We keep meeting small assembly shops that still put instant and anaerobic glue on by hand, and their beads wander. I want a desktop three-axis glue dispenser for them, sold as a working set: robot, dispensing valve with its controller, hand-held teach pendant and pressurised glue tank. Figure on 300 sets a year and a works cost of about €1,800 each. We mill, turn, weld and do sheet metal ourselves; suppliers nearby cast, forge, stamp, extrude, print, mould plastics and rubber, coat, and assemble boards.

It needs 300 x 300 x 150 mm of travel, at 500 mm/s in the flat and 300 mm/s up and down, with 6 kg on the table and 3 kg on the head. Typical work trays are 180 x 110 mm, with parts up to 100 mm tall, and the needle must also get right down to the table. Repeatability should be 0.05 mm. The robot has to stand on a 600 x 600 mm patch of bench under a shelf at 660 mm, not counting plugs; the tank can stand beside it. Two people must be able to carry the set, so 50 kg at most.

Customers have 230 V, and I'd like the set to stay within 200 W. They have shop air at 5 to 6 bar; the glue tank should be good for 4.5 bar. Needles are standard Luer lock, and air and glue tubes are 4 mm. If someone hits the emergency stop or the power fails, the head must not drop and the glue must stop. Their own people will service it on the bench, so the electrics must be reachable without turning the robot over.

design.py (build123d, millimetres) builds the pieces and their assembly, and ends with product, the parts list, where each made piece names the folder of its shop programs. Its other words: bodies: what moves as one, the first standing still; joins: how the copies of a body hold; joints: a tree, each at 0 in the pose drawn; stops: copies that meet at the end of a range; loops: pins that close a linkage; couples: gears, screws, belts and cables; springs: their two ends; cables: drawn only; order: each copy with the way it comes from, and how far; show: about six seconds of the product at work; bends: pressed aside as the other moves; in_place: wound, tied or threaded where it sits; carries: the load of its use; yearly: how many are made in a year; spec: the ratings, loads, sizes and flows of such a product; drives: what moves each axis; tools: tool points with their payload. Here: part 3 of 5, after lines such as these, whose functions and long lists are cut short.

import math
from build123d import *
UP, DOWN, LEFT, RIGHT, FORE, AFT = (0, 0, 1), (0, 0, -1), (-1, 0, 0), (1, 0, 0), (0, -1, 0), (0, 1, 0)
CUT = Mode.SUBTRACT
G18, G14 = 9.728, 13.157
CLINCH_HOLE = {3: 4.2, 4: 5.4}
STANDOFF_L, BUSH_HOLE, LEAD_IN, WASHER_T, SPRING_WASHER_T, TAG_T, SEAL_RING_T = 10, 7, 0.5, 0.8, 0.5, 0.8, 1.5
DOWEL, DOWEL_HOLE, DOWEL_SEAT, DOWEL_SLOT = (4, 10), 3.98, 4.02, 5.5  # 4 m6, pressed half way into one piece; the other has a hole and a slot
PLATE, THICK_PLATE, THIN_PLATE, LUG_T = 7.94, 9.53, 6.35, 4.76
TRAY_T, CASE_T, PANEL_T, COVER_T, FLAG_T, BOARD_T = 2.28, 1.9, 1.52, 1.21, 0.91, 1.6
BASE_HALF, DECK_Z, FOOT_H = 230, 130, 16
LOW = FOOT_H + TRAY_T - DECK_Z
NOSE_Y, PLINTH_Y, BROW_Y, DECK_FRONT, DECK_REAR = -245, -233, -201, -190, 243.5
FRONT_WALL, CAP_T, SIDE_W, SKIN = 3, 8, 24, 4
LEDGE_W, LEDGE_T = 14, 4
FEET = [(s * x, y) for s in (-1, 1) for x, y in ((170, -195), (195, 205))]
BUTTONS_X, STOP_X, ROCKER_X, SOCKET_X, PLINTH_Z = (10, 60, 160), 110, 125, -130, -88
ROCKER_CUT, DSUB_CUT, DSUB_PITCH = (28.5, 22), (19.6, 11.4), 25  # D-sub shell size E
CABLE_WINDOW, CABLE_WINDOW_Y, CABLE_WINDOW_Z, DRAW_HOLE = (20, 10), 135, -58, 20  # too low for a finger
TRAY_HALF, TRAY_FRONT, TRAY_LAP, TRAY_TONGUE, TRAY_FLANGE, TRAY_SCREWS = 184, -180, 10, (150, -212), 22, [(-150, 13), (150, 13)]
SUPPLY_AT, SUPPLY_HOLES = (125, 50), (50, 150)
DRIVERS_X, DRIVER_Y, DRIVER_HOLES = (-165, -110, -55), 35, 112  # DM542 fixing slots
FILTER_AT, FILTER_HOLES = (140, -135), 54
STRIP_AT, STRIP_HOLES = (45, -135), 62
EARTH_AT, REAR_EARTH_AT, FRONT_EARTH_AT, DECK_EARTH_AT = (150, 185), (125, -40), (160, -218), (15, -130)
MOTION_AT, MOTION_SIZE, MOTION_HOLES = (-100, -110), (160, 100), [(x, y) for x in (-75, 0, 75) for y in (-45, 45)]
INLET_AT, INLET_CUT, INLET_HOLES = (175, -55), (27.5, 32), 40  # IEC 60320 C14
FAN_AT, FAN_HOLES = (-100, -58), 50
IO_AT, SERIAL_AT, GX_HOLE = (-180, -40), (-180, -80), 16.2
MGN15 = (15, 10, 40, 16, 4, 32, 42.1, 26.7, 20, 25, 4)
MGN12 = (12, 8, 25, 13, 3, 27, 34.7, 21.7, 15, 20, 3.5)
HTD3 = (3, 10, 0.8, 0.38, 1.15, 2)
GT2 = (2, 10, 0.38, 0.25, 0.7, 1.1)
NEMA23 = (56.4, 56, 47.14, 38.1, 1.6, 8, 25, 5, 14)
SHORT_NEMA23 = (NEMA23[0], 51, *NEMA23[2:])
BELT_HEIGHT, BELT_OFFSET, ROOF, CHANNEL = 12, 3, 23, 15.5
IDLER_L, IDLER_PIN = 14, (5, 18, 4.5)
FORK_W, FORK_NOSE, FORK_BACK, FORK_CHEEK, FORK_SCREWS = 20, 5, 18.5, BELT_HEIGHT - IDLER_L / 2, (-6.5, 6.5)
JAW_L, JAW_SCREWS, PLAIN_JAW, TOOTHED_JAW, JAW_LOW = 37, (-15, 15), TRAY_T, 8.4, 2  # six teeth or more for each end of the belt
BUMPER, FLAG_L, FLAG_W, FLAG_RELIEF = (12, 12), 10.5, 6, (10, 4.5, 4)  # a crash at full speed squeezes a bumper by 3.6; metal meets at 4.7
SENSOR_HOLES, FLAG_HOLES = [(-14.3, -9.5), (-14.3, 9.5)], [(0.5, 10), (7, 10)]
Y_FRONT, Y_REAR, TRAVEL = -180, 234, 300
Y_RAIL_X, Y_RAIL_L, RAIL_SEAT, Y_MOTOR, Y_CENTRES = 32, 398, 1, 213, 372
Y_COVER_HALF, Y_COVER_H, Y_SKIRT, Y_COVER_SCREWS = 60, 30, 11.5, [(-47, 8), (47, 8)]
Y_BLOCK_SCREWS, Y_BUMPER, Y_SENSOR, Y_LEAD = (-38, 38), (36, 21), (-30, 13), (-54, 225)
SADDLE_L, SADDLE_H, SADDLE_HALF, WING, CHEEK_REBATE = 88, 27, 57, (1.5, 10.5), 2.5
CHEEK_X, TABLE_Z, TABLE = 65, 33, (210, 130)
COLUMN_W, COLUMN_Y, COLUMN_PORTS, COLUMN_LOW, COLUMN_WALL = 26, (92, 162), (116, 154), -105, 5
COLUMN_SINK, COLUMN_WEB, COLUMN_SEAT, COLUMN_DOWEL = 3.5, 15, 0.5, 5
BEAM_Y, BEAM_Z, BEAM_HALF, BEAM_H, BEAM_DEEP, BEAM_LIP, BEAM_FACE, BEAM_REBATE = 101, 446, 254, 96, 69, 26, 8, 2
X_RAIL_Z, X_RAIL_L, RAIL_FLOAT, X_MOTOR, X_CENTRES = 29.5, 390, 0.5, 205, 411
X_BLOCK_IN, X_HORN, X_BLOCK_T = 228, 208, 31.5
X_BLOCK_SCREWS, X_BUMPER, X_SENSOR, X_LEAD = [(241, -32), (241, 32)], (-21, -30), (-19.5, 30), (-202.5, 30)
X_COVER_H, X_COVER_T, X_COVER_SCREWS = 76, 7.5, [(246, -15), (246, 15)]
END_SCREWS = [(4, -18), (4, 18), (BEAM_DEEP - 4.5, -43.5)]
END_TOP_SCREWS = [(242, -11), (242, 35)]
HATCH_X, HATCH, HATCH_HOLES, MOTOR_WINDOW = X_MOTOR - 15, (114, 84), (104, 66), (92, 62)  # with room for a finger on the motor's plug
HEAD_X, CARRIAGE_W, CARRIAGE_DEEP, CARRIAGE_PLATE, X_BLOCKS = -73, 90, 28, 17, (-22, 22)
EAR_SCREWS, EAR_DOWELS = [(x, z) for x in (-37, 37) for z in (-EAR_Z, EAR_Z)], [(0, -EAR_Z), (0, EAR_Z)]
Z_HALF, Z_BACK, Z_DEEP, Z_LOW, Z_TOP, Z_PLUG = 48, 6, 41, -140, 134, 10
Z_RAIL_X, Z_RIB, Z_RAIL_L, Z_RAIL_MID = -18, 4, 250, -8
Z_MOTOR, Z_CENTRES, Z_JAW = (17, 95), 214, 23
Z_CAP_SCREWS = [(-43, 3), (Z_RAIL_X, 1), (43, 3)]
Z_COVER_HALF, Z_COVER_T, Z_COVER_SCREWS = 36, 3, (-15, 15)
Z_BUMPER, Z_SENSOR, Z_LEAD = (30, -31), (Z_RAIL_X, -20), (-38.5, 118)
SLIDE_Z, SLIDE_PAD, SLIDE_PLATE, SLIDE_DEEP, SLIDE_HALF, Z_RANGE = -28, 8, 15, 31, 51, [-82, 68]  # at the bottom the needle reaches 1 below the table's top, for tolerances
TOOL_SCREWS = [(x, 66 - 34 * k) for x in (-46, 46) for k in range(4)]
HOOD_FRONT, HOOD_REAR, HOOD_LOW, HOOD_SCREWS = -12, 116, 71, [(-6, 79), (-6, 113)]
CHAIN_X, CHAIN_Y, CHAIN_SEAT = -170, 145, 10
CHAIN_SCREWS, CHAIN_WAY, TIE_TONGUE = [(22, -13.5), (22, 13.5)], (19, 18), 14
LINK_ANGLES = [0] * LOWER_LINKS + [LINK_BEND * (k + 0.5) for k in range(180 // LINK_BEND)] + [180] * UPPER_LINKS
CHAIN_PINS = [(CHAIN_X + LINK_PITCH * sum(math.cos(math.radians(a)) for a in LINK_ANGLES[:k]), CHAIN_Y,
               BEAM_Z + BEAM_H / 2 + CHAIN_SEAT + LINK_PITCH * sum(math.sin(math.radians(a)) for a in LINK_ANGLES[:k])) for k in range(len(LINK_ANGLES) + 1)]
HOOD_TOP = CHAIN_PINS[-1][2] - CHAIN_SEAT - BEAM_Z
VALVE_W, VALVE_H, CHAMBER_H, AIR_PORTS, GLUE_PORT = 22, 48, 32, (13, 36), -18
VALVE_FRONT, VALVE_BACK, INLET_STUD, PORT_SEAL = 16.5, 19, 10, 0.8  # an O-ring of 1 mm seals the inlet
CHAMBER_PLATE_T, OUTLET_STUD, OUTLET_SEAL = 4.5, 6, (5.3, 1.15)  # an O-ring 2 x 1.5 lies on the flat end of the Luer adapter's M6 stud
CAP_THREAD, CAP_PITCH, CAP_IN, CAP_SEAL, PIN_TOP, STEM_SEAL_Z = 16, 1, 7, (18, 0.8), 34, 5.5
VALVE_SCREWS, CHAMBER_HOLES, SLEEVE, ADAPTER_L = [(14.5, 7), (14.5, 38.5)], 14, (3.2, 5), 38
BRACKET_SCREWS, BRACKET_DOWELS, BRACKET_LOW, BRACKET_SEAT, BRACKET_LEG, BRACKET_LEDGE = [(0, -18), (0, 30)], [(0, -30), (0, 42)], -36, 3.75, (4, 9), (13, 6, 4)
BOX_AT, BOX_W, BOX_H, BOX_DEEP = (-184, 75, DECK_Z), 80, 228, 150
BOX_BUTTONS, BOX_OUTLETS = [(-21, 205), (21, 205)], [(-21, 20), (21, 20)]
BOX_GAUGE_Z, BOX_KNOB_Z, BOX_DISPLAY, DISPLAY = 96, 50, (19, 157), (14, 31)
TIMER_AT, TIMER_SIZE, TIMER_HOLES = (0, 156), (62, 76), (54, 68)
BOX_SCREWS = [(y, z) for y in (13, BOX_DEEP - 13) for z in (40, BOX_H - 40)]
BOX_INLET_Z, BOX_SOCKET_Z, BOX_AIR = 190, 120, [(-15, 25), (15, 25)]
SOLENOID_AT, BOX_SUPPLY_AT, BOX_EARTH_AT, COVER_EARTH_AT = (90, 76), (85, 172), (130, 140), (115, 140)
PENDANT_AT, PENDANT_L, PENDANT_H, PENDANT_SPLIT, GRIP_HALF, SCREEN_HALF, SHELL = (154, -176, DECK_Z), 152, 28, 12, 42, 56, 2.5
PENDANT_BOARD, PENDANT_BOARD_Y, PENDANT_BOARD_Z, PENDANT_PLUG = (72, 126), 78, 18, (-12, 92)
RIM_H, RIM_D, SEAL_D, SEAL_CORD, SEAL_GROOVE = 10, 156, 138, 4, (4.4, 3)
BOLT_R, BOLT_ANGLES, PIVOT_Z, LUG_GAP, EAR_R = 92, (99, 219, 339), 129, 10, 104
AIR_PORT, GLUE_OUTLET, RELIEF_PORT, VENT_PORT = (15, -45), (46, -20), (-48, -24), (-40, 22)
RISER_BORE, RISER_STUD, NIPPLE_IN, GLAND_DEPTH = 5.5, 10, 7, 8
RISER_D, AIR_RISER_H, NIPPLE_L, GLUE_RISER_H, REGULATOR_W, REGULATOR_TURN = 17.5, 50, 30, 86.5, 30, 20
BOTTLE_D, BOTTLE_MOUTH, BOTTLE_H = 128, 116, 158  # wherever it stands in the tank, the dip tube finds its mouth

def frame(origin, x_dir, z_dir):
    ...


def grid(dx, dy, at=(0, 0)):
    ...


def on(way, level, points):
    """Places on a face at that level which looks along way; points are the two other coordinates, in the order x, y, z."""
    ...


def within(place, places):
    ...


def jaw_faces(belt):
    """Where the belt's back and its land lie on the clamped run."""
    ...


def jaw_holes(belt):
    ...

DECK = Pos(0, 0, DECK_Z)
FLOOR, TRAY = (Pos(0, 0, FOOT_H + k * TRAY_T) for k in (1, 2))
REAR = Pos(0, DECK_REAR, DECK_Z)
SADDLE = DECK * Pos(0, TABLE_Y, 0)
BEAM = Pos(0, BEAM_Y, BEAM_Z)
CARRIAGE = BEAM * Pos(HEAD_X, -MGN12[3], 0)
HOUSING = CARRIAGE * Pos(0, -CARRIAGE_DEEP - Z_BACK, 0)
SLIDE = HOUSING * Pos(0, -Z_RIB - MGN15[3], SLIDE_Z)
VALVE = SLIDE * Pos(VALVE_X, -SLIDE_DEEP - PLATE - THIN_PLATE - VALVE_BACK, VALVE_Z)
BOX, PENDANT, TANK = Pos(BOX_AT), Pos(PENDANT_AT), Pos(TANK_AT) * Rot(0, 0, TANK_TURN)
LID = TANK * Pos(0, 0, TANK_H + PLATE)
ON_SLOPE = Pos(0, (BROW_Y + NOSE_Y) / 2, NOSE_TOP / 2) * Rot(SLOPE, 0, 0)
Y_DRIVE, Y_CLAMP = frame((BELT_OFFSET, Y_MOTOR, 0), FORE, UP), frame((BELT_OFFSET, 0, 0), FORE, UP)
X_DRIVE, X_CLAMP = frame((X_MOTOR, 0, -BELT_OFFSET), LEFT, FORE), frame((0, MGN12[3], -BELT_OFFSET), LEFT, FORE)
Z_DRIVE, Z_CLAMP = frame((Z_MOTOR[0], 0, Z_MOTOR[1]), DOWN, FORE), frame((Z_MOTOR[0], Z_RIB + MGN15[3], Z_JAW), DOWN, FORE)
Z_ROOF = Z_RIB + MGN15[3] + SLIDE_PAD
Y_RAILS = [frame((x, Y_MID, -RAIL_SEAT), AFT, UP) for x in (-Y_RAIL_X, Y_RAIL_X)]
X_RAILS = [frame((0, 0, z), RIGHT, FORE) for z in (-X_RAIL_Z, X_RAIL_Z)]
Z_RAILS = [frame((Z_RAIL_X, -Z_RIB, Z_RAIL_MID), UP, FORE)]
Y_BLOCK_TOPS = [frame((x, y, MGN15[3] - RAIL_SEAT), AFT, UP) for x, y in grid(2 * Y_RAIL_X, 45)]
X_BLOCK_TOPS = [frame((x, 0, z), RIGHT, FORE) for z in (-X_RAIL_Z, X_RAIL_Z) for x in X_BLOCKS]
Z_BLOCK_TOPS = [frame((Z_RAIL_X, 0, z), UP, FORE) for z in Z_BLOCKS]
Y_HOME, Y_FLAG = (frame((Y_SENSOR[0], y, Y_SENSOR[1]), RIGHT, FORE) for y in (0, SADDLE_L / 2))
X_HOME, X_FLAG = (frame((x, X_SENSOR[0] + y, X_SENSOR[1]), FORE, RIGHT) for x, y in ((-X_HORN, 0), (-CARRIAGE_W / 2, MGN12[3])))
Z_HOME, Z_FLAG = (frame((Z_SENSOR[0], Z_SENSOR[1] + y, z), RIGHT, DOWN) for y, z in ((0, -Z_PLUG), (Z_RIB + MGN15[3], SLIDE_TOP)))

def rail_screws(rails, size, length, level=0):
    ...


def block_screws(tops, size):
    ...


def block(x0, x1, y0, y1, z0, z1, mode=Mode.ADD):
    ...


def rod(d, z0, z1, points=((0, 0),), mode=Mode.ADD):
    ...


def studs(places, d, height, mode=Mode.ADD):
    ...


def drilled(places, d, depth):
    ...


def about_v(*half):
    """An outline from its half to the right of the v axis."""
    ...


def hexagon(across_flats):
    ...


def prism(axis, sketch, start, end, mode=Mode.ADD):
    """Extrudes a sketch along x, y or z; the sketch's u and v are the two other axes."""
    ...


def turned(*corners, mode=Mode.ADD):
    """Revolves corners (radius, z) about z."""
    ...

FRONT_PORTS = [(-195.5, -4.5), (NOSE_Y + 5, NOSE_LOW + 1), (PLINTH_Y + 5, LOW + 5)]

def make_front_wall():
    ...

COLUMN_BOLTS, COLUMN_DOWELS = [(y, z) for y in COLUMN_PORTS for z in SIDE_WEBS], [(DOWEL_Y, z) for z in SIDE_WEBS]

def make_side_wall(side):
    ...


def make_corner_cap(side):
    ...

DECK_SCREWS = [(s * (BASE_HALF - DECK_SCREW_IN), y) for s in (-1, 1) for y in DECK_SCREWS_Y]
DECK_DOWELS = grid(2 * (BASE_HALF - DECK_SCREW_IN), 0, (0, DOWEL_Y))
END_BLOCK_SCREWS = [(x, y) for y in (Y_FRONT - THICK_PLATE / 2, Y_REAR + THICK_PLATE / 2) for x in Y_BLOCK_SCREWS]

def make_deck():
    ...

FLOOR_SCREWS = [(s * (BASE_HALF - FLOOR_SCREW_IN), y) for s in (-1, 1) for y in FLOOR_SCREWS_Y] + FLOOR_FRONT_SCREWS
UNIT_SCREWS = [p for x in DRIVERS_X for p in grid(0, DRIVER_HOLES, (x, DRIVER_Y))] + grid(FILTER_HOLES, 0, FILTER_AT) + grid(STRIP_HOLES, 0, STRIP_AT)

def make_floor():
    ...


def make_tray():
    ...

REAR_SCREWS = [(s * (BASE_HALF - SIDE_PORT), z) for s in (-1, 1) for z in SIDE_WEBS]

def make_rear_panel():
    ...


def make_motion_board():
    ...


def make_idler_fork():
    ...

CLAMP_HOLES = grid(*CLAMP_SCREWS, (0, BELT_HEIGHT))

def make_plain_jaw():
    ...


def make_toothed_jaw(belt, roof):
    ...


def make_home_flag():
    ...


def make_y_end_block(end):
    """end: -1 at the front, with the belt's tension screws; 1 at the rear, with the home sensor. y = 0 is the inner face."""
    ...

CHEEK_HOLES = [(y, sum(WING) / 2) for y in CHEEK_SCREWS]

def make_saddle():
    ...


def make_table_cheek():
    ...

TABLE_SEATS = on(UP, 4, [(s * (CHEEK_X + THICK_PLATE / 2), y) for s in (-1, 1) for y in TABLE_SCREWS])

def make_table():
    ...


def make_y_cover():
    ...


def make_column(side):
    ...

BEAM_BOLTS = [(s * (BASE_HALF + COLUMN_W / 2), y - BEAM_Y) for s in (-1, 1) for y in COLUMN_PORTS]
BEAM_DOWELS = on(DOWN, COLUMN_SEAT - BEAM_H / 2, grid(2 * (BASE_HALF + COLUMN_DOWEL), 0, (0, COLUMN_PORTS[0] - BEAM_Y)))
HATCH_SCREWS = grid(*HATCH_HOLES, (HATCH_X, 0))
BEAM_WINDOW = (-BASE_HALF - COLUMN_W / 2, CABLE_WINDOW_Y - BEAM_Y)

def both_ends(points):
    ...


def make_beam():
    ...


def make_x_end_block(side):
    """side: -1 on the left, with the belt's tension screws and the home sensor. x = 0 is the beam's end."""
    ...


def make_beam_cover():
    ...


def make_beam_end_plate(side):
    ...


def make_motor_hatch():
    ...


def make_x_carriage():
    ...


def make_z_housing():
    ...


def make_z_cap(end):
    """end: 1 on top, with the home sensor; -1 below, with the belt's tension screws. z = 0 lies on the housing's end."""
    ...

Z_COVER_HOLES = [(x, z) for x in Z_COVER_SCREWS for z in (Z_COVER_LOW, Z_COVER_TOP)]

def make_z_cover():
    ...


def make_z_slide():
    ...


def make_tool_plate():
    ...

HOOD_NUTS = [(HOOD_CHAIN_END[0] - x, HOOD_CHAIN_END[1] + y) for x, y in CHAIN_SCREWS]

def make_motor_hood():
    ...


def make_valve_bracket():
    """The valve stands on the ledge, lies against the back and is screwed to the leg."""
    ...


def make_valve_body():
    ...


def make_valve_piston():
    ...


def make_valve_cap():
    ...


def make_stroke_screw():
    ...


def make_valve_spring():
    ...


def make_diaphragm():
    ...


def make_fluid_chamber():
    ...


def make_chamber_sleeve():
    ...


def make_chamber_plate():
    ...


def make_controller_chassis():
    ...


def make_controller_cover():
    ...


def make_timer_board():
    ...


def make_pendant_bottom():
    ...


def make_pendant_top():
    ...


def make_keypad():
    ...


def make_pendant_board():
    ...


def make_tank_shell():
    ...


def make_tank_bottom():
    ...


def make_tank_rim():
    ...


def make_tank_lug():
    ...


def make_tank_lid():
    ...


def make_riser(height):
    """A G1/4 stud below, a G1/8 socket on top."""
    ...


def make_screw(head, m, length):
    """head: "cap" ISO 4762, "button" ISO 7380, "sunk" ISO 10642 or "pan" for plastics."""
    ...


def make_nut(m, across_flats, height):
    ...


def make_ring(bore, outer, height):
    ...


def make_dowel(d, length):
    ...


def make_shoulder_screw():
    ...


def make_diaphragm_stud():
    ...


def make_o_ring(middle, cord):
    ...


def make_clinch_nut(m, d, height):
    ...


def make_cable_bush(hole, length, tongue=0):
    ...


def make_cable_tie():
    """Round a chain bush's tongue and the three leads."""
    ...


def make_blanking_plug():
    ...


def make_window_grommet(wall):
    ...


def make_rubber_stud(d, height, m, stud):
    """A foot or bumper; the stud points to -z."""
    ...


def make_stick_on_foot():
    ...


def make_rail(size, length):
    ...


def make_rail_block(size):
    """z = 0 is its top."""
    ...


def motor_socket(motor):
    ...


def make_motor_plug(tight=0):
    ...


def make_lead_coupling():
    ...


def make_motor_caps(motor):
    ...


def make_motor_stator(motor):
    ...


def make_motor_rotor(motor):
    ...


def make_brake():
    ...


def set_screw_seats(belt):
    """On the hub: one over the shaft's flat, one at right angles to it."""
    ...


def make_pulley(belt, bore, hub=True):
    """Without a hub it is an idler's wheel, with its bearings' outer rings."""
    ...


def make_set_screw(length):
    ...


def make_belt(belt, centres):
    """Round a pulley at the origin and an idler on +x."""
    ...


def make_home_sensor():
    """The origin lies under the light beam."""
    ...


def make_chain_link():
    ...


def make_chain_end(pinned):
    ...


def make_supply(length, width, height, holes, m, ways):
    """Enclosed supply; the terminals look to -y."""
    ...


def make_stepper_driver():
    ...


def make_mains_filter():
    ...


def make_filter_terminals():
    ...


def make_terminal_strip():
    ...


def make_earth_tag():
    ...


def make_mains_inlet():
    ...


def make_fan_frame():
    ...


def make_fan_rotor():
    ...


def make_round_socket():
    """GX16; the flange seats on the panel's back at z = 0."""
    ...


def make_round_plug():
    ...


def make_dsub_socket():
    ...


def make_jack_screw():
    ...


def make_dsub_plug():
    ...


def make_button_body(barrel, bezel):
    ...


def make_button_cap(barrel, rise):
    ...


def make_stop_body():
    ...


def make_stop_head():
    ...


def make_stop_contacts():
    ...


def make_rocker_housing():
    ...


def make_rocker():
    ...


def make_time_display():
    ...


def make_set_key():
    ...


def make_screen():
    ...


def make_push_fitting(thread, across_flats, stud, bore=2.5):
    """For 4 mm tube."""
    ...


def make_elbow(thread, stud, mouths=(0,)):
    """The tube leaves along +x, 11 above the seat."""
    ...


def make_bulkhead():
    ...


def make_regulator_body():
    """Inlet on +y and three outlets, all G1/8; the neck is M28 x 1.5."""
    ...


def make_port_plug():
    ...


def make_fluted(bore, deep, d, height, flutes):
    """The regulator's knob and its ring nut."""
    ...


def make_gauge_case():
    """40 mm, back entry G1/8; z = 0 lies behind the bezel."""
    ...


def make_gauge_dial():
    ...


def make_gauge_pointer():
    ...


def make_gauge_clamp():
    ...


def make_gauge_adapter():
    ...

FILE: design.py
def make_solenoid_valve():
    """Lies on z = 0: outlets on +y, supply and exhausts on -y, the coil on +x."""
    with BuildPart() as valve:
        block(-33, 38, -13.5, 13.5, 0, 18)
        block(38, 66, -11, 11, 0.5, 17.5)
        drilled(on(AFT, 13.5, grid(19, 0, (0, 9))) + on(FORE, -13.5, [(-16, 9), (0, 9), (16, 9)]), 5, 6)
        drilled(on(UP, 18, grid(16, 0, (0, -9))), 3.3, 18)
    return valve.part


def make_nipple():
    r = G18 / 2
    with BuildPart() as nipple:
        turned((2.75, 0), (r, 0), (r, NIPPLE_IN + 1), (5.1, NIPPLE_IN + 2), (5.1, NIPPLE_L - NIPPLE_IN - 2), (r, NIPPLE_L - NIPPLE_IN - 1), (r, NIPPLE_L), (2.75, NIPPLE_L))
    return nipple.part


def make_relief_body():
    with BuildPart() as body:
        turned((0, -8), (G14 / 2, -8), (G14 / 2, 0), (8.5, 0), (8.5, 4), (6, 6), (6, 10), (0, 10))
        prism("z", hexagon(14), 10, 40)
        rod(4, -8, 10, mode=CUT)
        rod(8, 33, 40, mode=CUT)
    return body.part


def make_relief_cap():
    with BuildPart() as cap:
        turned((0, 34), (4, 34), (4, 40), (6, 40), (6, 47), (4.5, 48), (4.5, 60, 1), (0, 60))
    return cap.part


def make_vent_valve():
    with BuildPart() as valve:
        turned((2, -8), (G14 / 2, -8), (G14 / 2, 0), (10, 0), (10, 6), (5, 8), (5, 12), (8.5, 12), (8.5, 44, 2), (0, 44), (0, 8), (2, 8))
        prism("x", about_v((3, 14, 1), (5, 43, 3)), 6, 12)  # its lever
    return valve.part


def make_luer_adapter():
    with BuildPart() as adapter:  # ends in a 6% Luer cone
        turned((1, -OUTLET_STUD), (3, -OUTLET_STUD), (3, 0), (4.2, 0), (4.2, 14), (5.5, 14), (5.5, 26), (4.5, 27), (5, 28), (5, ADAPTER_L), (3.6, ADAPTER_L), (3.6, ADAPTER_L - 6),
               (2.22, ADAPTER_L - 6), (1.98, ADAPTER_L + 2), (1, ADAPTER_L + 2))
        prism("z", hexagon(10), 0, 6)
        rod(2, 0, 6, mode=CUT)
    return adapter.part


def make_needle_hub():
    with BuildPart() as hub:
        turned((2.19, -5), (3.55, -5), (3.2, 2), (2.2, 11), (1.2, 14), (0.4, 14), (0.4, 6), (1.95, 3))
    return hub.part


def make_swing_bolt():
    with BuildPart() as bolt:
        rod(8, 0, 90)
        studs(on(AFT, -4.5, [(0, 0)]), 18, 9)
        studs(on(AFT, -4.5, [(0, 0)]), 8.1, 9, CUT)
    return bolt.part


def make_eye_nut():
    with BuildPart() as nut:
        turned((0, 0), (10, 0), (10, 4), (7.5, 12), (0, 12))
        with Locations(Location((0, 0, 26), (0, 90, 0))):
            Torus(14, 4)
        rod(8, 0, 18, mode=CUT)
    return nut.part


def make_clevis_pin():
    grip = LUG_GAP + 2 * LUG_T + 0.3
    with BuildPart() as pin:
        turned((0, 3), (6, 3), (7, 2), (7, 0), (4, 0), (4, -grip), (3, -grip), (3, -grip - 0.75), (4, -grip - 0.75), (4, -23.5), (3.5, -24), (0, -24))
    return pin.part


def make_e_clip():
    with BuildPart() as clip:
        rod(12, 0, 0.7)
        rod(6, 0, 0.7, mode=CUT)
        block(0, 6, -2.6, 2.6, 0, 0.7, CUT)
    return clip.part


def make_glue_bottle():
    r, mouth, neck = BOTTLE_D / 2, BOTTLE_MOUTH / 2, BOTTLE_H - 15
    with BuildPart() as bottle:
        turned((0, 0), (r, 0, 4), (r, neck - 6, 4), (mouth + 1, neck), (mouth + 1, BOTTLE_H), (mouth, BOTTLE_H), (mouth, neck - 0.5), (r - 1, neck - 6.5, 3), (r - 1, 1, 3), (0, 1))
    return bottle.part


# Places of the bought units

DRIVES = [DECK * Y_DRIVE, BEAM * X_DRIVE, HOUSING * Z_DRIVE]
MOTORS = [drive * Pos(0, 0, -wall) for drive, wall in zip(DRIVES, (PLATE, BEAM_FACE, Z_BACK))]
MOTOR_CASES = [motor * Rot(0, 0, turn) for motor, turn in zip(MOTORS, (0, 90, 0))]
MOTOR_PLUGS = [case * motor_socket(motor) for case, motor in zip(MOTOR_CASES, (NEMA23, NEMA23, SHORT_NEMA23))]
BELTS = (HTD3, HTD3, GT2)
PULLEYS = [drive * Pos(0, 0, BELT_HEIGHT) for drive in DRIVES]
FORKS = [drive * Pos(centres, 0) for drive, centres in zip(DRIVES, (Y_CENTRES, X_CENTRES, Z_CENTRES))]
CLAMPS = [SADDLE * Y_CLAMP, CARRIAGE * X_CLAMP, SLIDE * Z_CLAMP]
PLAIN_JAWS = [clamp * Pos(0, jaw_faces(belt)[0]) for clamp, belt in zip(CLAMPS, BELTS)]
Y_ENDS = [DECK * Pos(0, y, 0) for y in (Y_FRONT, Y_REAR)]
Z_CAPS = [HOUSING * Pos(0, 0, z) for z in (Z_LOW, Z_TOP)]
SENSORS = [Y_ENDS[1] * Y_HOME, BEAM * X_HOME, Z_CAPS[1] * Z_HOME]
FLAGS = [SADDLE * Y_FLAG, CARRIAGE * X_FLAG, SLIDE * Z_FLAG]
BUMPERS = (within(DECK, on(AFT, Y_FRONT, [Y_BUMPER]) + on(FORE, Y_REAR, [Y_BUMPER])) + within(BEAM, on(RIGHT, -X_HORN, [X_BUMPER]) + on(LEFT, X_HORN, [X_BUMPER]))
           + within(HOUSING, on(UP, Z_LOW, [(-Z_BUMPER[0], Z_BUMPER[1])]) + on(DOWN, Z_TOP - Z_PLUG, [Z_BUMPER])))
CHAIN_ENDS = [Pos(CHAIN_PINS[0]), Pos(CHAIN_PINS[-1])]
CHAIN_BUSHES = [end * frame((-CHAIN_WAY[0], 0, -CHAIN_SEAT - wall), RIGHT, DOWN) for end, wall in zip(CHAIN_ENDS, (SKIN, PANEL_T))]
COUPLINGS = [BEAM * frame((BEAM_WINDOW[0] + 3.5, BEAM_WINDOW[1] + 7, -26), UP, AFT), *[HOUSING * frame((-10, y, 100), LEFT, UP) for y in (108, 95.5)]]  # X sensor, Z brake, Z sensor
LINKS = [Pos(pin) * Rot(0, -angle, 0) for pin, angle in zip(CHAIN_PINS, LINK_ANGLES)]
BUTTONS, STOP = [DECK * ON_SLOPE * Pos(x, 0) for x in BUTTONS_X], DECK * ON_SLOPE * Pos(STOP_X, 0)
ROCKER = DECK * frame((ROCKER_X, PLINTH_Y, PLINTH_Z), RIGHT, FORE)
DSUBS = [DECK * frame((SOCKET_X, PLINTH_Y, PLINTH_Z), RIGHT, FORE), REAR * frame((SERIAL_AT[0], PANEL_T, SERIAL_AT[1]), LEFT, AFT), PENDANT * frame((0, 0, PENDANT_SPLIT), RIGHT, FORE)]
INLETS = [REAR * frame((INLET_AT[0], PANEL_T, INLET_AT[1]), LEFT, AFT), BOX * frame((0, BOX_DEEP, BOX_INLET_Z), LEFT, AFT)]
ROUND_SOCKETS = [REAR * frame((IO_AT[0], 0, IO_AT[1]), LEFT, AFT), BOX * frame((0, BOX_DEEP - CASE_T, BOX_SOCKET_Z), LEFT, AFT)]
FAN = REAR * frame((FAN_AT[0], 0, FAN_AT[1]), RIGHT, FORE)
SUPPLY, FILTER, STRIP, DRIVERS = TRAY * Pos(*SUPPLY_AT), TRAY * Pos(*FILTER_AT), TRAY * Pos(*STRIP_AT), [TRAY * Pos(x, DRIVER_Y) for x in DRIVERS_X]
MOTION = TRAY * Pos(*MOTION_AT, STANDOFF_L - TRAY_T)
BOX_WALL = CASE_T - BOX_W / 2
EARTHS = [TRAY * Pos(*EARTH_AT), BOX * frame((BOX_WALL, *BOX_EARTH_AT), UP, RIGHT), REAR * frame((REAR_EARTH_AT[0], 0, REAR_EARTH_AT[1]), DOWN, FORE),
          BOX * frame((-BOX_WALL, *COVER_EARTH_AT), UP, LEFT), DECK * frame((*FRONT_EARTH_AT, LOW + 6), AFT, UP), DECK * frame((*DECK_EARTH_AT, -PLATE), RIGHT, DOWN)]
TIMER = BOX * frame((TIMER_AT[0], STANDOFF_L + BOARD_T, TIMER_AT[1]), RIGHT, FORE)
SOLENOID, BOX_SUPPLY = (BOX * frame((BOX_WALL, *at), UP, RIGHT) for at in (SOLENOID_AT, BOX_SUPPLY_AT))
BOX_SWITCHES = within(BOX, on(FORE, 0, BOX_BUTTONS))
BULKHEADS = within(BOX, on(FORE, 0, BOX_OUTLETS) + on(AFT, BOX_DEEP, BOX_AIR))
LID_PORTS = within(LID, on(UP, SEAL_RING_T, [AIR_PORT, GLUE_OUTLET, RELIEF_PORT, VENT_PORT]))
REGULATORS = [BOX * frame((0, CASE_T + 8, BOX_KNOB_Z), DOWN, FORE),
              LID_PORTS[0] * Rot(0, 0, REGULATOR_TURN) * frame((0, 0, AIR_RISER_H + NIPPLE_L - 2 * NIPPLE_IN + REGULATOR_W / 2), UP, LEFT)]
PORT_PLUGS = [regulator * frame(Vector(way) * REGULATOR_W / 2, DOWN, way) for regulator, way in zip(REGULATORS, (LEFT, RIGHT))]
GAUGES = [BOX * frame((0, 0, BOX_GAUGE_Z), RIGHT, FORE), REGULATORS[1] * frame((0, -REGULATOR_W / 2 - 24, 0), DOWN, FORE)]
AIR_ELBOWS = [REGULATORS[k] * frame(Vector(way) * REGULATOR_W / 2, DOWN, way) for k, way in ((0, AFT), (0, FORE), (0, RIGHT), (1, AFT))]
AIR_FITTINGS = within(VALVE, on(FORE, -VALVE_FRONT, [(0, z) for z in AIR_PORTS])) + within(SOLENOID, on(AFT, 13.5, grid(19, 0, (0, 9))) + on(FORE, -13.5, [(0, 9)]))
GLUE_ELBOW = VALVE * frame((0, -VALVE_FRONT, GLUE_PORT), LEFT, FORE)
OUTLET = VALVE * frame((0, 0, -CHAMBER_H - CHAMBER_PLATE_T), RIGHT, DOWN)
BRACKET = VALVE * Pos(0, VALVE_BACK)
HALF_IN = Pos(0, 0, -DOWEL[1] / 2)
GLAND = LID_PORTS[1] * Pos(0, 0, GLUE_RISER_H)
PIVOTS = [TANK * Rot(0, 0, angle) * Pos(BOLT_R, 0, PIVOT_Z) for angle in BOLT_ANGLES]
CLEVISES = [pivot * frame((0, LUG_GAP / 2 + LUG_T, 0), RIGHT, AFT) for pivot in PIVOTS]
ON_PENDANT_BOARD = PENDANT * Pos(0, 0, PENDANT_BOARD_Z + BOARD_T)

if __name__ == "__main__":
    drag_chain_link = make_chain_link()
    chain_fixed_end = make_chain_end(True)
    chain_moving_end = make_chain_end(False)
    button_3x8 = make_screw("button", 3, 8)
    front_wall = make_front_wall()
    left_wall = make_side_wall(-1)
    right_wall = make_side_wall(1)
    window_grommet = make_window_grommet(SIDE_W)
    left_corner_cap = make_corner_cap(-1)
    right_corner_cap = make_corner_cap(1)
    cap_5x20 = make_screw("cap", 5, 20)
    button_4x16 = make_screw("button", 4, 16)
    deck = make_deck()
    cap_4x8 = make_screw("cap", 4, 8)
    dowel = make_dowel(*DOWEL)
    floor = make_floor()
    tray = make_tray()
    button_4x8 = make_screw("button", 4, 8)
    foot = make_rubber_stud(40, FOOT_H, 8, 12)
    foot_nut = make_nut(8, 13, 6.8)
    power_supply = make_supply(215, 115, 30, grid(*SUPPLY_HOLES), 4, 9)
    button_4x6 = make_screw("button", 4, 6)
    stepper_driver = make_stepper_driver()
    mains_filter = make_mains_filter()
    filter_terminals = make_filter_terminals()
    terminal_strip = make_terminal_strip()
    tray_nut = make_clinch_nut(4, 7.9, 2)
    earth_tag = make_earth_tag()
    earth_washer = make_ring(4.3, 9, SPRING_WASHER_T)
    cap_4x6 = make_screw("cap", 4, 6)
    standoff = make_ring(3, CLINCH_HOLE[3], STANDOFF_L)
    motion_board = make_motion_board()
    button_3x6 = make_screw("button", 3, 6)
    rear_panel = make_rear_panel()
    button_5x10 = make_screw("button", 5, 10)
    mains_inlet = make_mains_inlet()
    sunk_3x8 = make_screw("sunk", 3, 8)
    fan_frame = make_fan_frame()
    fan_rotor = make_fan_rotor()
    button_4x20 = make_screw("button", 4, 20)
    fan_nut = make_nut(4, 7, 3.2)
    trigger_socket = make_round_socket()
    trigger_socket_nut = make_nut(16, 18, 2)
    trigger_plug = make_round_plug()
    data_socket = make_dsub_socket()
    jack_screw = make_jack_screw()
    pendant_plug = make_dsub_plug()
    button_body = make_button_body(19, 22)
    button = make_button_cap(19, 2.3)
    button_nut = make_nut(19, 22, 3)
    stop_body = make_stop_body()
    stop_head = make_stop_head()
    stop_nut = make_ring(22, 29, 6)
    stop_contacts = make_stop_contacts()
    rocker_housing = make_rocker_housing()
    rocker = make_rocker()
    motor_caps = make_motor_caps(NEMA23)
    motor_stator = make_motor_stator(NEMA23)
    motor_rotor = make_motor_rotor(NEMA23)
    cap_4x12 = make_screw("cap", 4, 12)
    washer = make_ring(4.3, 9, WASHER_T)
    z_motor_caps = make_motor_caps(SHORT_NEMA23)
    z_motor_stator = make_motor_stator(SHORT_NEMA23)
    z_motor_rotor = make_motor_rotor(SHORT_NEMA23)
    z_brake = make_brake()
    motor_plug = make_motor_plug(0.05)
    lead_coupling = make_lead_coupling()
    cap_3x10 = make_screw("cap", 3, 10)
    pulley = make_pulley(HTD3, NEMA23[5])
    z_pulley = make_pulley(GT2, NEMA23[5])
    set_screw = make_set_screw(4)
    y_belt = make_belt(HTD3, Y_CENTRES)
    x_belt = make_belt(HTD3, X_CENTRES)
    z_belt = make_belt(GT2, Z_CENTRES)
    idler_fork = make_idler_fork()
    idler = make_pulley(HTD3, 7.1, hub=False)
    z_idler = make_pulley(GT2, 7.1, hub=False)
    idler_sleeve = make_ring(IDLER_PIN[0], 7, IDLER_L)
    idler_pin = make_shoulder_screw()
    cap_3x12 = make_screw("cap", 3, 12)
    cap_3x20 = make_screw("cap", 3, 20)
    tension_lock_screw = make_set_screw(10)
    cable_bush = make_cable_bush(BUSH_HOLE, 8)
    plain_jaw = make_plain_jaw()
    toothed_jaw = make_toothed_jaw(HTD3, ROOF)
    z_toothed_jaw = make_toothed_jaw(GT2, Z_ROOF)
    sunk_3x12 = make_screw("sunk", 3, 12)
    home_sensor = make_home_sensor()
    home_flag = make_home_flag()
    bumper = make_rubber_stud(*BUMPER, 4, 6)
    y_rail = make_rail(MGN15, Y_RAIL_L)
    y_block = make_rail_block(MGN15)
    y_front_block = make_y_end_block(-1)
    y_rear_block = make_y_end_block(1)
    cap_4x16 = make_screw("cap", 4, 16)
    saddle = make_saddle()
    table_cheek = make_table_cheek()
    y_cover = make_y_cover()
    table = make_table()
    cap_5x12 = make_screw("cap", 5, 12)
    left_column = make_column(-1)
    right_column = make_column(1)
    column_plug = make_blanking_plug()
    button_6x35 = make_screw("button", 6, 35)
    beam = make_beam()
    beam_grommet = make_window_grommet(SKIN)
    beam_bush = make_cable_bush(CHAIN_WAY[1], SKIN - 0.1, TIE_TONGUE)
    cable_tie = make_cable_tie()
    cap_6x16 = make_screw("cap", 6, 16)
    x_rail = make_rail(MGN12, X_RAIL_L)
    x_block = make_rail_block(MGN12)
    x_left_block = make_x_end_block(-1)
    x_right_block = make_x_end_block(1)
    cap_4x30 = make_screw("cap", 4, 30)
    beam_cover = make_beam_cover()
    button_3x12 = make_screw("button", 3, 12)
    left_end_plate = make_beam_end_plate(-1)
    right_end_plate = make_beam_end_plate(1)
    motor_hatch = make_motor_hatch()
    x_carriage = make_x_carriage()
    z_housing = make_z_housing()
    cap_4x14 = make_screw("cap", 4, 14)
    z_rail = make_rail(MGN15, Z_RAIL_L)
    z_bottom_cap = make_z_cap(-1)
    z_top_cap = make_z_cap(1)
    button_3x16 = make_screw("button", 3, 16)
    z_slide = make_z_slide()
    z_cover = make_z_cover()
    tool_plate = make_tool_plate()
    cap_4x10 = make_screw("cap", 4, 10)
    motor_hood = make_motor_hood()
    button_3x5 = make_screw("button", 3, 5)
    hood_bush = make_cable_bush(CHAIN_WAY[1], PANEL_T - 0.1, TIE_TONGUE)
    clinch_nut = make_clinch_nut(3, 6.3, 1.5)

    valve_bracket = make_valve_bracket()
    button_4x10 = make_screw("button", 4, 10)
    valve_body = make_valve_body()
    valve_piston = make_valve_piston()
    stem_seal = make_o_ring(5.2, 1)
    piston_seal = make_o_ring(12.7, 1.5)
    valve_spring = make_valve_spring()
    cap_seal = make_o_ring(CAP_SEAL[0] - 1, 1)
    valve_cap = make_valve_cap()
    stroke_screw = make_stroke_screw()
    stroke_lock_nut = make_nut(6, 10, 3.2)
    diaphragm = make_diaphragm()
    diaphragm_stud = make_diaphragm_stud()
    fluid_chamber = make_fluid_chamber()
    chamber_sleeve = make_chamber_sleeve()
    inlet_seal = make_o_ring(6, 1)
    outlet_seal = make_o_ring(3.5, 1.5)
    chamber_plate = make_chamber_plate()
    cap_3x45 = make_screw("cap", 3, 45)
    air_fitting = make_push_fitting(5, 10, 3.5)
    glue_elbow = make_elbow(5, INLET_STUD)
    luer_adapter = make_luer_adapter()
    needle_hub = make_needle_hub()
    needle = make_ring(0.5, 0.8, 17)
    controller_chassis = make_controller_chassis()
    controller_cover = make_controller_cover()
    controller_foot = make_stick_on_foot()
    shot_button_body = make_button_body(16, 18)
    shot_button = make_button_cap(16, 5)
    timer_board = make_timer_board()
    time_display = make_time_display()
    set_key = make_set_key()
    lamp = make_dowel(3, 11)
    controller_supply = make_supply(62.5, 51, 28, grid(0, 39), 3, 5)
    solenoid_valve = make_solenoid_valve()
    button_3x25 = make_screw("button", 3, 25)
    small_nut = make_nut(3, 5.5, 2.4)
    bulkhead_union = make_bulkhead()
    bulkhead_nut = make_nut(12, 14, 3)
    regulator_body = make_regulator_body()
    regulator_knob = make_fluted(12, 7.7, 28, 20, 12)
    regulator_panel_nut = make_fluted(28, 6, 38, 6, 8)
    port_plug = make_port_plug()
    branch_elbow = make_elbow(G18, 7, (-5, 5))
    air_elbow = make_elbow(G18, 7)
    gauge_case = make_gauge_case()
    gauge_dial = make_gauge_dial()
    gauge_pointer = make_gauge_pointer()
    gauge_clamp = make_gauge_clamp()
    gauge_adapter = make_gauge_adapter()
    pendant_bottom = make_pendant_bottom()
    pendant_top = make_pendant_top()
    pendant_board = make_pendant_board()
    keypad = make_keypad()
    screen = make_screen()
    pan_2_2x6_5 = make_screw("pan", 2.2, 6.5)
    pan_2_9x13 = make_screw("pan", 2.9, 13)
    tank_shell = make_tank_shell()
    tank_bottom = make_tank_bottom()
    tank_rim = make_tank_rim()
    tank_lug = make_tank_lug()
    swing_bolt = make_swing_bolt()
    clevis_pin = make_clevis_pin()
    pin_clip = make_e_clip()
    glue_bottle = make_glue_bottle()
    lid_seal = make_o_ring(SEAL_D, SEAL_CORD)
    tank_lid = make_tank_lid()
    lid_washer = make_ring(8.4, 16, 1.6)
    eye_nut = make_eye_nut()
    port_washer = make_ring(13.5, 17, SEAL_RING_T)
    regulator_nipple = make_nipple()
    air_riser = make_riser(AIR_RISER_H)
    glue_riser = make_riser(GLUE_RISER_H)
    tube_gland = make_push_fitting(G18, 13, 6, 4.1)
    relief_valve = make_relief_body()
    relief_cap = make_relief_cap()
    vent_valve = make_vent_valve()
    assembly = Compound(children=[
        *[place * drag_chain_link for place in LINKS],  # Drag chain link
        CHAIN_ENDS[0] * chain_fixed_end,  # Chain fixed end-1
        CHAIN_ENDS[1] * chain_moving_end,  # Chain moving end-1
        *[end * Pos(-x, y, 3 - CHAIN_SEAT) * button_3x8 for end in CHAIN_ENDS for x, y in CHAIN_SCREWS],  # Chain screw
        DECK * front_wall,  # Front wall-1
        DECK * Pos(-BASE_HALF, 0) * left_wall,  # Left wall-1
        DECK * Pos(BASE_HALF, 0) * right_wall,  # Right wall-1
        DECK * Pos(-BASE_HALF, CABLE_WINDOW_Y, CABLE_WINDOW_Z) * window_grommet,  # Window grommet-1
        DECK * Pos(-BASE_HALF, 0) * left_corner_cap,  # Left corner cap-1
        DECK * Pos(BASE_HALF, 0) * right_corner_cap,  # Right corner cap-1
        *[place * cap_5x20 for place in within(DECK, on(FORE, DECK_FRONT - 10, REAR_SCREWS))],  # Corner screw
        *[place * button_4x16 for place in within(DECK, on(LEFT, -BASE_HALF, FRONT_PORTS) + on(RIGHT, BASE_HALF, FRONT_PORTS))],  # Front wall screw
        DECK * deck,  # Deck-1
        *[place * cap_4x8 for place in within(DECK, on(DOWN, -PLATE - LEDGE_T, DECK_SCREWS))],  # Deck screw
        *[place * HALF_IN * dowel for place in within(DECK, on(DOWN, -PLATE, DECK_DOWELS))],  # Deck dowel
        FLOOR * floor,  # Floor-1
        *[place * button_4x8 for place in within(FLOOR, on(DOWN, -TRAY_T, FLOOR_SCREWS))],  # Floor screw
        TRAY * tray,  # Tray-1
        *[place * button_4x8 for place in within(TRAY, on(AFT, DECK_REAR + PANEL_T, TRAY_SCREWS))],  # Tray screw
        *[place * foot for place in within(FLOOR, on(DOWN, -TRAY_T, FEET))],  # Foot
        *[place * foot_nut for place in within(FLOOR, on(UP, 0, FEET))],  # Foot nut
        SUPPLY * power_supply,  # Power supply-1
        *[place * button_4x6 for place in within(SUPPLY, on(DOWN, -TRAY_T - WASHER_T, grid(*SUPPLY_HOLES)))],  # Supply screw
        *[place * stepper_driver for place in DRIVERS],  # Stepper driver
        FILTER * mains_filter,  # Mains filter-1
        *[FILTER * Rot(0, 0, turn) * filter_terminals for turn in (180, 0)],  # Filter terminals
        STRIP * terminal_strip,  # Terminal strip-1
        *[place * cap_4x8 for place in within(TRAY, on(UP, 3, UNIT_SCREWS))],  # Unit screw
        *[place * tray_nut for place in within(TRAY, on(DOWN, -TRAY_T, UNIT_SCREWS) + on(FORE, DECK_REAR - TRAY_T, TRAY_SCREWS))],  # Tray nut
        *[place * earth_tag for place in EARTHS],  # Earth tag
        *[earth * Pos(0, 0, TAG_T) * earth_washer for earth in EARTHS],  # Earth washer
        *[earth * Pos(0, 0, TAG_T + SPRING_WASHER_T) * cap_4x6 for earth in EARTHS[4:]],  # Earth screw
        *[place * standoff for place in within(MOTION, on(UP, -STANDOFF_L, MOTION_HOLES)) + within(BOX, on(AFT, 0, grid(*TIMER_HOLES, TIMER_AT)))],  # Standoff
        MOTION * motion_board,  # Motion board-1
        *[place * button_3x6 for place in within(MOTION, on(UP, BOARD_T, MOTION_HOLES)) + within(TIMER, on(DOWN, 0, grid(*TIMER_HOLES)))],  # Board screw
        REAR * rear_panel,  # Rear panel-1
        *[place * button_5x10 for place in within(REAR, on(AFT, PANEL_T, REAR_SCREWS))],  # Rear screw
        *[place * mains_inlet for place in INLETS],  # Mains inlet
        *[inlet * p * sunk_3x8 for inlet in INLETS for p in on(UP, 3, grid(INLET_HOLES, 0))],  # Inlet screw
        FAN * fan_frame,  # Fan frame-1
        FAN * fan_rotor,  # Fan rotor-1
        *[place * button_4x20 for place in within(FAN, on(DOWN, -PANEL_T, grid(FAN_HOLES, FAN_HOLES)))],  # Fan screw
        *[place * fan_nut for place in within(FAN, on(UP, 15, grid(FAN_HOLES, FAN_HOLES)))],  # Fan nut
        *[place * trigger_socket for place in ROUND_SOCKETS],  # Trigger socket
        *[socket * Pos(0, 0, t) * trigger_socket_nut for socket, t in zip(ROUND_SOCKETS, (PANEL_T, CASE_T))],  # Trigger socket nut
        *[place * trigger_plug for place in ROUND_SOCKETS],  # Trigger plug
        *[place * data_socket for place in DSUBS],  # Data socket
        *[socket * p * jack_screw for socket in DSUBS for p in on(UP, 1, grid(DSUB_PITCH, 0))],  # Jack screw
        *[place * pendant_plug for place in DSUBS[::2]],  # Pendant plug
        *[place * button_body for place in BUTTONS],  # Button body
        *[place * button for place in BUTTONS],  # Button
        *[button * Pos(0, 0, -FRONT_WALL - 3) * button_nut for button in BUTTONS],  # Button nut
        STOP * stop_body,  # Stop body-1
        STOP * stop_head,  # Stop head-1
        STOP * Pos(0, 0, -FRONT_WALL - 6) * stop_nut,  # Stop nut-1
        STOP * stop_contacts,  # Stop contacts-1
        ROCKER * rocker_housing,  # Rocker housing-1
        ROCKER * rocker,  # Rocker-1
        *[place * motor_caps for place in MOTOR_CASES[:2]],  # Motor caps
        *[place * motor_stator for place in MOTORS[:2]],  # Motor stator
        *[place * motor_rotor for place in MOTORS[:2]],  # Motor rotor
        *[motor * p * cap_4x12 for motor in MOTORS[:2] for p in on(DOWN, -NEMA23[7] - WASHER_T, grid(NEMA23[2], NEMA23[2]))],  # Motor screw
        *[unit * p * washer for unit, t, holes in (*[(motor, NEMA23[7], 2 * [NEMA23[2]]) for motor in MOTORS], (SUPPLY, TRAY_T, SUPPLY_HOLES)) for p in on(DOWN, -t, grid(*holes))],  # Washer
        MOTORS[2] * z_motor_caps,  # Z motor caps-1
        MOTORS[2] * z_motor_stator,  # Z motor stator-1
        MOTORS[2] * z_motor_rotor,  # Z motor rotor-1
        MOTORS[2] * Pos(0, 0, -SHORT_NEMA23[1]) * z_brake,  # Z brake-1
        *[place * cap_4x12 for place in within(MOTORS[2], on(DOWN, -NEMA23[7] - WASHER_T, grid(NEMA23[2], NEMA23[2])))],  # Z motor screw
        *[place * motor_plug for place in MOTOR_PLUGS],  # Motor plug
        *[place * lead_coupling for place in COUPLINGS],  # Lead coupling
        *[place * pulley for place in PULLEYS[:2]],  # Pulley
        PULLEYS[2] * z_pulley,  # Z pulley-1
        *[pulley * seat * Pos(0, 0, -flat) * set_screw for pulley, belt in zip(PULLEYS, BELTS) for seat, flat in zip(set_screw_seats(belt), (0.5, 0))],  # Set screw
        PULLEYS[0] * y_belt,  # Y belt-1
        PULLEYS[1] * x_belt,  # X belt-1
        PULLEYS[2] * z_belt,  # Z belt-1
        *[place * idler_fork for place in FORKS],  # Idler fork
        *[fork * Pos(0, 0, BELT_HEIGHT) * idler for fork in FORKS[:2]],  # Idler
        FORKS[2] * Pos(0, 0, BELT_HEIGHT) * z_idler,  # Z idler-1
        *[fork * Pos(0, 0, FORK_CHEEK) * idler_sleeve for fork in FORKS[:2]],  # Idler sleeve
        FORKS[2] * Pos(0, 0, FORK_CHEEK) * idler_sleeve,  # Z idler sleeve-1
        *[fork * Pos(0, 0, FORK_CHEEK) * idler_pin for fork in FORKS],  # Idler pin
        *[fork * p * cap_3x12 for fork in FORKS[::2] for p in on(RIGHT, FORK_BACK + 6.5, [(y, BELT_HEIGHT) for y in FORK_SCREWS])],  # Tension screw
        *[place * cap_3x20 for place in within(FORKS[1], on(RIGHT, FORK_BACK + 14.5, [(y, BELT_HEIGHT) for y in FORK_SCREWS]))],  # X tension screw
        *[fork * frame((FORK_BACK + 10, 0, BELT_HEIGHT), AFT, RIGHT) * tension_lock_screw for fork in FORKS],  # Tension lock screw
        *[place * cable_bush for place in within(DECK, on(UP, 0, [Y_LEAD])) + within(BEAM, on(FORE, 0, [X_LEAD])) + within(HOUSING, on(FORE, 0, [Z_LEAD]))],  # Cable bush
        *[place * plain_jaw for place in PLAIN_JAWS],  # Plain jaw
        *[clamp * Pos(0, jaw_faces(HTD3)[1]) * toothed_jaw for clamp in CLAMPS[:2]],  # Toothed jaw
        *[jaw * p * cap_3x10 for jaw in PLAIN_JAWS for p in on(FORE, -PLAIN_JAW, CLAMP_HOLES)],  # Clamp screw
        CLAMPS[2] * Pos(0, jaw_faces(GT2)[1]) * z_toothed_jaw,  # Z toothed jaw-1
        *[clamp * p * sunk_3x12 for clamp, level, belt in zip(CLAMPS, (SADDLE_H, MGN12[3] + CARRIAGE_PLATE, Z_ROOF + SLIDE_PLATE - SLIDE_PAD), (HTD3, HTD3, GT2)) for p in on(UP, level, jaw_holes(belt))],  # Jaw screw
        *[place * home_sensor for place in SENSORS],  # Home sensor
        *[sensor * p * button_3x8 for sensor in SENSORS for p in on(UP, 3, SENSOR_HOLES)],  # Sensor screw
        *[place * home_flag for place in FLAGS],  # Home flag
        *[flag * p * button_3x6 for flag in FLAGS for p in on(DOWN, -FLAG_T, FLAG_HOLES)],  # Flag screw
        *[place * bumper for place in BUMPERS],  # Bumper
        *[place * y_rail for place in within(DECK, Y_RAILS)],  # Y rail
        *[place * y_block for place in within(SADDLE, Y_BLOCK_TOPS)],  # Y block
        *[place * cap_3x12 for place in within(DECK, rail_screws(Y_RAILS, MGN15, Y_RAIL_L, MGN15[1] - 4.5))],  # Y rail screw
        Y_ENDS[0] * y_front_block,  # Y front block-1
        Y_ENDS[1] * y_rear_block,  # Y rear block-1
        *[place * cap_4x16 for place in within(DECK, on(DOWN, -PLATE, END_BLOCK_SCREWS))],  # Y end screw
        SADDLE * saddle,  # Saddle-1
        *[place * cap_3x12 for place in within(SADDLE, block_screws(Y_BLOCK_TOPS, MGN15))],  # Saddle screw
        *[SADDLE * Rot(0, 0, turn) * Pos(CHEEK_X, 0) * table_cheek for turn in (180, 0)],  # Table cheek
        *[place * button_4x16 for place in within(SADDLE, on(LEFT, -CHEEK_X - THICK_PLATE, CHEEK_HOLES) + on(RIGHT, CHEEK_X + THICK_PLATE, CHEEK_HOLES))],  # Cheek screw
        DECK * y_cover,  # Y cover-1
        *[place * button_3x8 for place in within(DECK, on(FORE, Y_FRONT - THICK_PLATE - COVER_T, Y_COVER_SCREWS) + on(AFT, Y_REAR + THICK_PLATE + COVER_T, Y_COVER_SCREWS))],  # Y cover screw
        SADDLE * Pos(0, 0, TABLE_Z) * table,  # Table-1
        *[place * cap_5x12 for place in within(SADDLE * Pos(0, 0, TABLE_Z), TABLE_SEATS)],  # Table screw
        DECK * Pos(-BASE_HALF, 0) * left_column,  # Left column-1
        DECK * Pos(BASE_HALF, 0) * right_column,  # Right column-1
        *[DECK * p * button_6x35 for s in (-1, 1) for p in on((s, 0, 0), s * (BASE_HALF + COLUMN_W - COLUMN_SINK), COLUMN_BOLTS)],  # Column bolt
        *[DECK * p * HALF_IN * dowel for s in (-1, 1) for p in on((s, 0, 0), s * BASE_HALF, COLUMN_DOWELS)],  # Column dowel
        *[place * column_plug for place in within(DECK, on(LEFT, -BASE_HALF - COLUMN_W, [(CABLE_WINDOW_Y, CABLE_WINDOW_Z)]))],  # Column plug
        *[place * HALF_IN * dowel for place in within(BEAM, BEAM_DOWELS)],  # Beam dowel
        BEAM * beam,  # Beam-1
        BEAM * frame((*BEAM_WINDOW, -BEAM_H / 2), UP, LEFT) * beam_grommet,  # Beam grommet-1
        CHAIN_BUSHES[0] * beam_bush,  # Beam bush-1
        *[place * cable_tie for place in CHAIN_BUSHES],  # Cable tie
        *[place * cap_6x16 for place in within(BEAM, on(UP, SKIN - BEAM_H / 2, BEAM_BOLTS))],  # Beam bolt
        *[place * x_rail for place in within(BEAM, X_RAILS)],  # X rail
        *[place * x_block for place in within(CARRIAGE, X_BLOCK_TOPS)],  # X block
        *[place * cap_3x10 for place in within(BEAM, rail_screws(X_RAILS, MGN12, X_RAIL_L, MGN12[1] - 4.5))],  # X rail screw
        BEAM * Pos(-BEAM_HALF, 0) * x_left_block,  # X left block-1
        BEAM * Pos(BEAM_HALF, 0) * x_right_block,  # X right block-1
        *[place * cap_4x30 for place in within(BEAM, on(FORE, -23, both_ends(X_BLOCK_SCREWS)))],  # X end screw
        BEAM * Pos(0, -X_BLOCK_T) * beam_cover,  # Beam cover-1
        *[place * button_3x12 for place in within(BEAM, on(FORE, -X_BLOCK_T - X_COVER_T, both_ends(X_COVER_SCREWS)))],  # Beam cover screw
        BEAM * Pos(-BEAM_HALF, 0) * left_end_plate,  # Left end plate-1
        BEAM * Pos(BEAM_HALF, 0) * right_end_plate,  # Right end plate-1
        *[place * button_3x8 for place in within(BEAM, on(LEFT, -BEAM_HALF - CASE_T, END_SCREWS) + on(RIGHT, BEAM_HALF + CASE_T, END_SCREWS))],  # End plate screw
        *[place * button_3x6 for place in within(BEAM, on(UP, BEAM_H / 2 + CASE_T, both_ends(END_TOP_SCREWS)))],  # End top screw
        BEAM * Pos(HATCH_X, BEAM_DEEP) * motor_hatch,  # Motor hatch-1
        *[place * button_3x6 for place in within(BEAM, on(AFT, BEAM_DEEP + PANEL_T, HATCH_SCREWS))],  # Hatch screw
        CARRIAGE * x_carriage,  # X carriage-1
        *[place * cap_3x12 for place in within(CARRIAGE, block_screws(X_BLOCK_TOPS, MGN12))],  # Carriage screw
        *[place * HALF_IN * dowel for place in within(CARRIAGE, on(FORE, -CARRIAGE_DEEP, EAR_DOWELS))],  # Housing dowel
        HOUSING * z_housing,  # Z housing-1
        *[place * cap_4x14 for place in within(HOUSING, on(FORE, 0, EAR_SCREWS))],  # Housing screw
        HOUSING * Z_RAILS[0] * z_rail,  # Z rail-1
        *[place * y_block for place in within(SLIDE, Z_BLOCK_TOPS)],  # Z block
        *[place * cap_3x12 for place in within(HOUSING, rail_screws(Z_RAILS, MGN15, Z_RAIL_L, MGN15[1] - 4.5))],  # Z rail screw
        Z_CAPS[0] * z_bottom_cap,  # Z bottom cap-1
        Z_CAPS[1] * z_top_cap,  # Z top cap-1
        *[place * button_3x16 for place in within(HOUSING, on(DOWN, Z_LOW - CAP_T, Z_CAP_SCREWS) + on(UP, Z_TOP + CAP_T, Z_CAP_SCREWS))],  # Z cap screw
        SLIDE * z_slide,  # Z slide-1
        *[place * cap_3x12 for place in within(SLIDE, block_screws(Z_BLOCK_TOPS, MGN15))],  # Slide screw
        HOUSING * Pos(0, Z_COVER_T - Z_DEEP) * z_cover,  # Z cover-1
        *[place * button_3x8 for place in within(HOUSING, on(FORE, -Z_DEEP, Z_COVER_HOLES))],  # Z cover screw
        SLIDE * Pos(0, -SLIDE_DEEP) * tool_plate,  # Tool plate-1
        *[place * cap_4x10 for place in within(SLIDE, on(FORE, -SLIDE_DEEP - 3.5, TOOL_SCREWS))],  # Tool plate screw
        HOUSING * motor_hood,  # Motor hood-1
        *[place * button_3x5 for place in within(HOUSING, on(LEFT, -Z_HALF - PANEL_T, HOOD_SCREWS) + on(RIGHT, Z_HALF + PANEL_T, HOOD_SCREWS))],  # Hood screw
        CHAIN_BUSHES[1] * hood_bush,  # Hood bush-1
        *[place * clinch_nut for place in within(HOUSING, on(DOWN, HOOD_TOP - PANEL_T, HOOD_NUTS)) + within(BOX, on(LEFT, BOX_W / 2 - 2 * CASE_T, BOX_SCREWS))],  # Clinch nut
        BRACKET * valve_bracket,  # Valve bracket-1
        *[place * HALF_IN * dowel for place in within(BRACKET, on(FORE, THIN_PLATE, BRACKET_DOWELS))],  # Bracket dowel
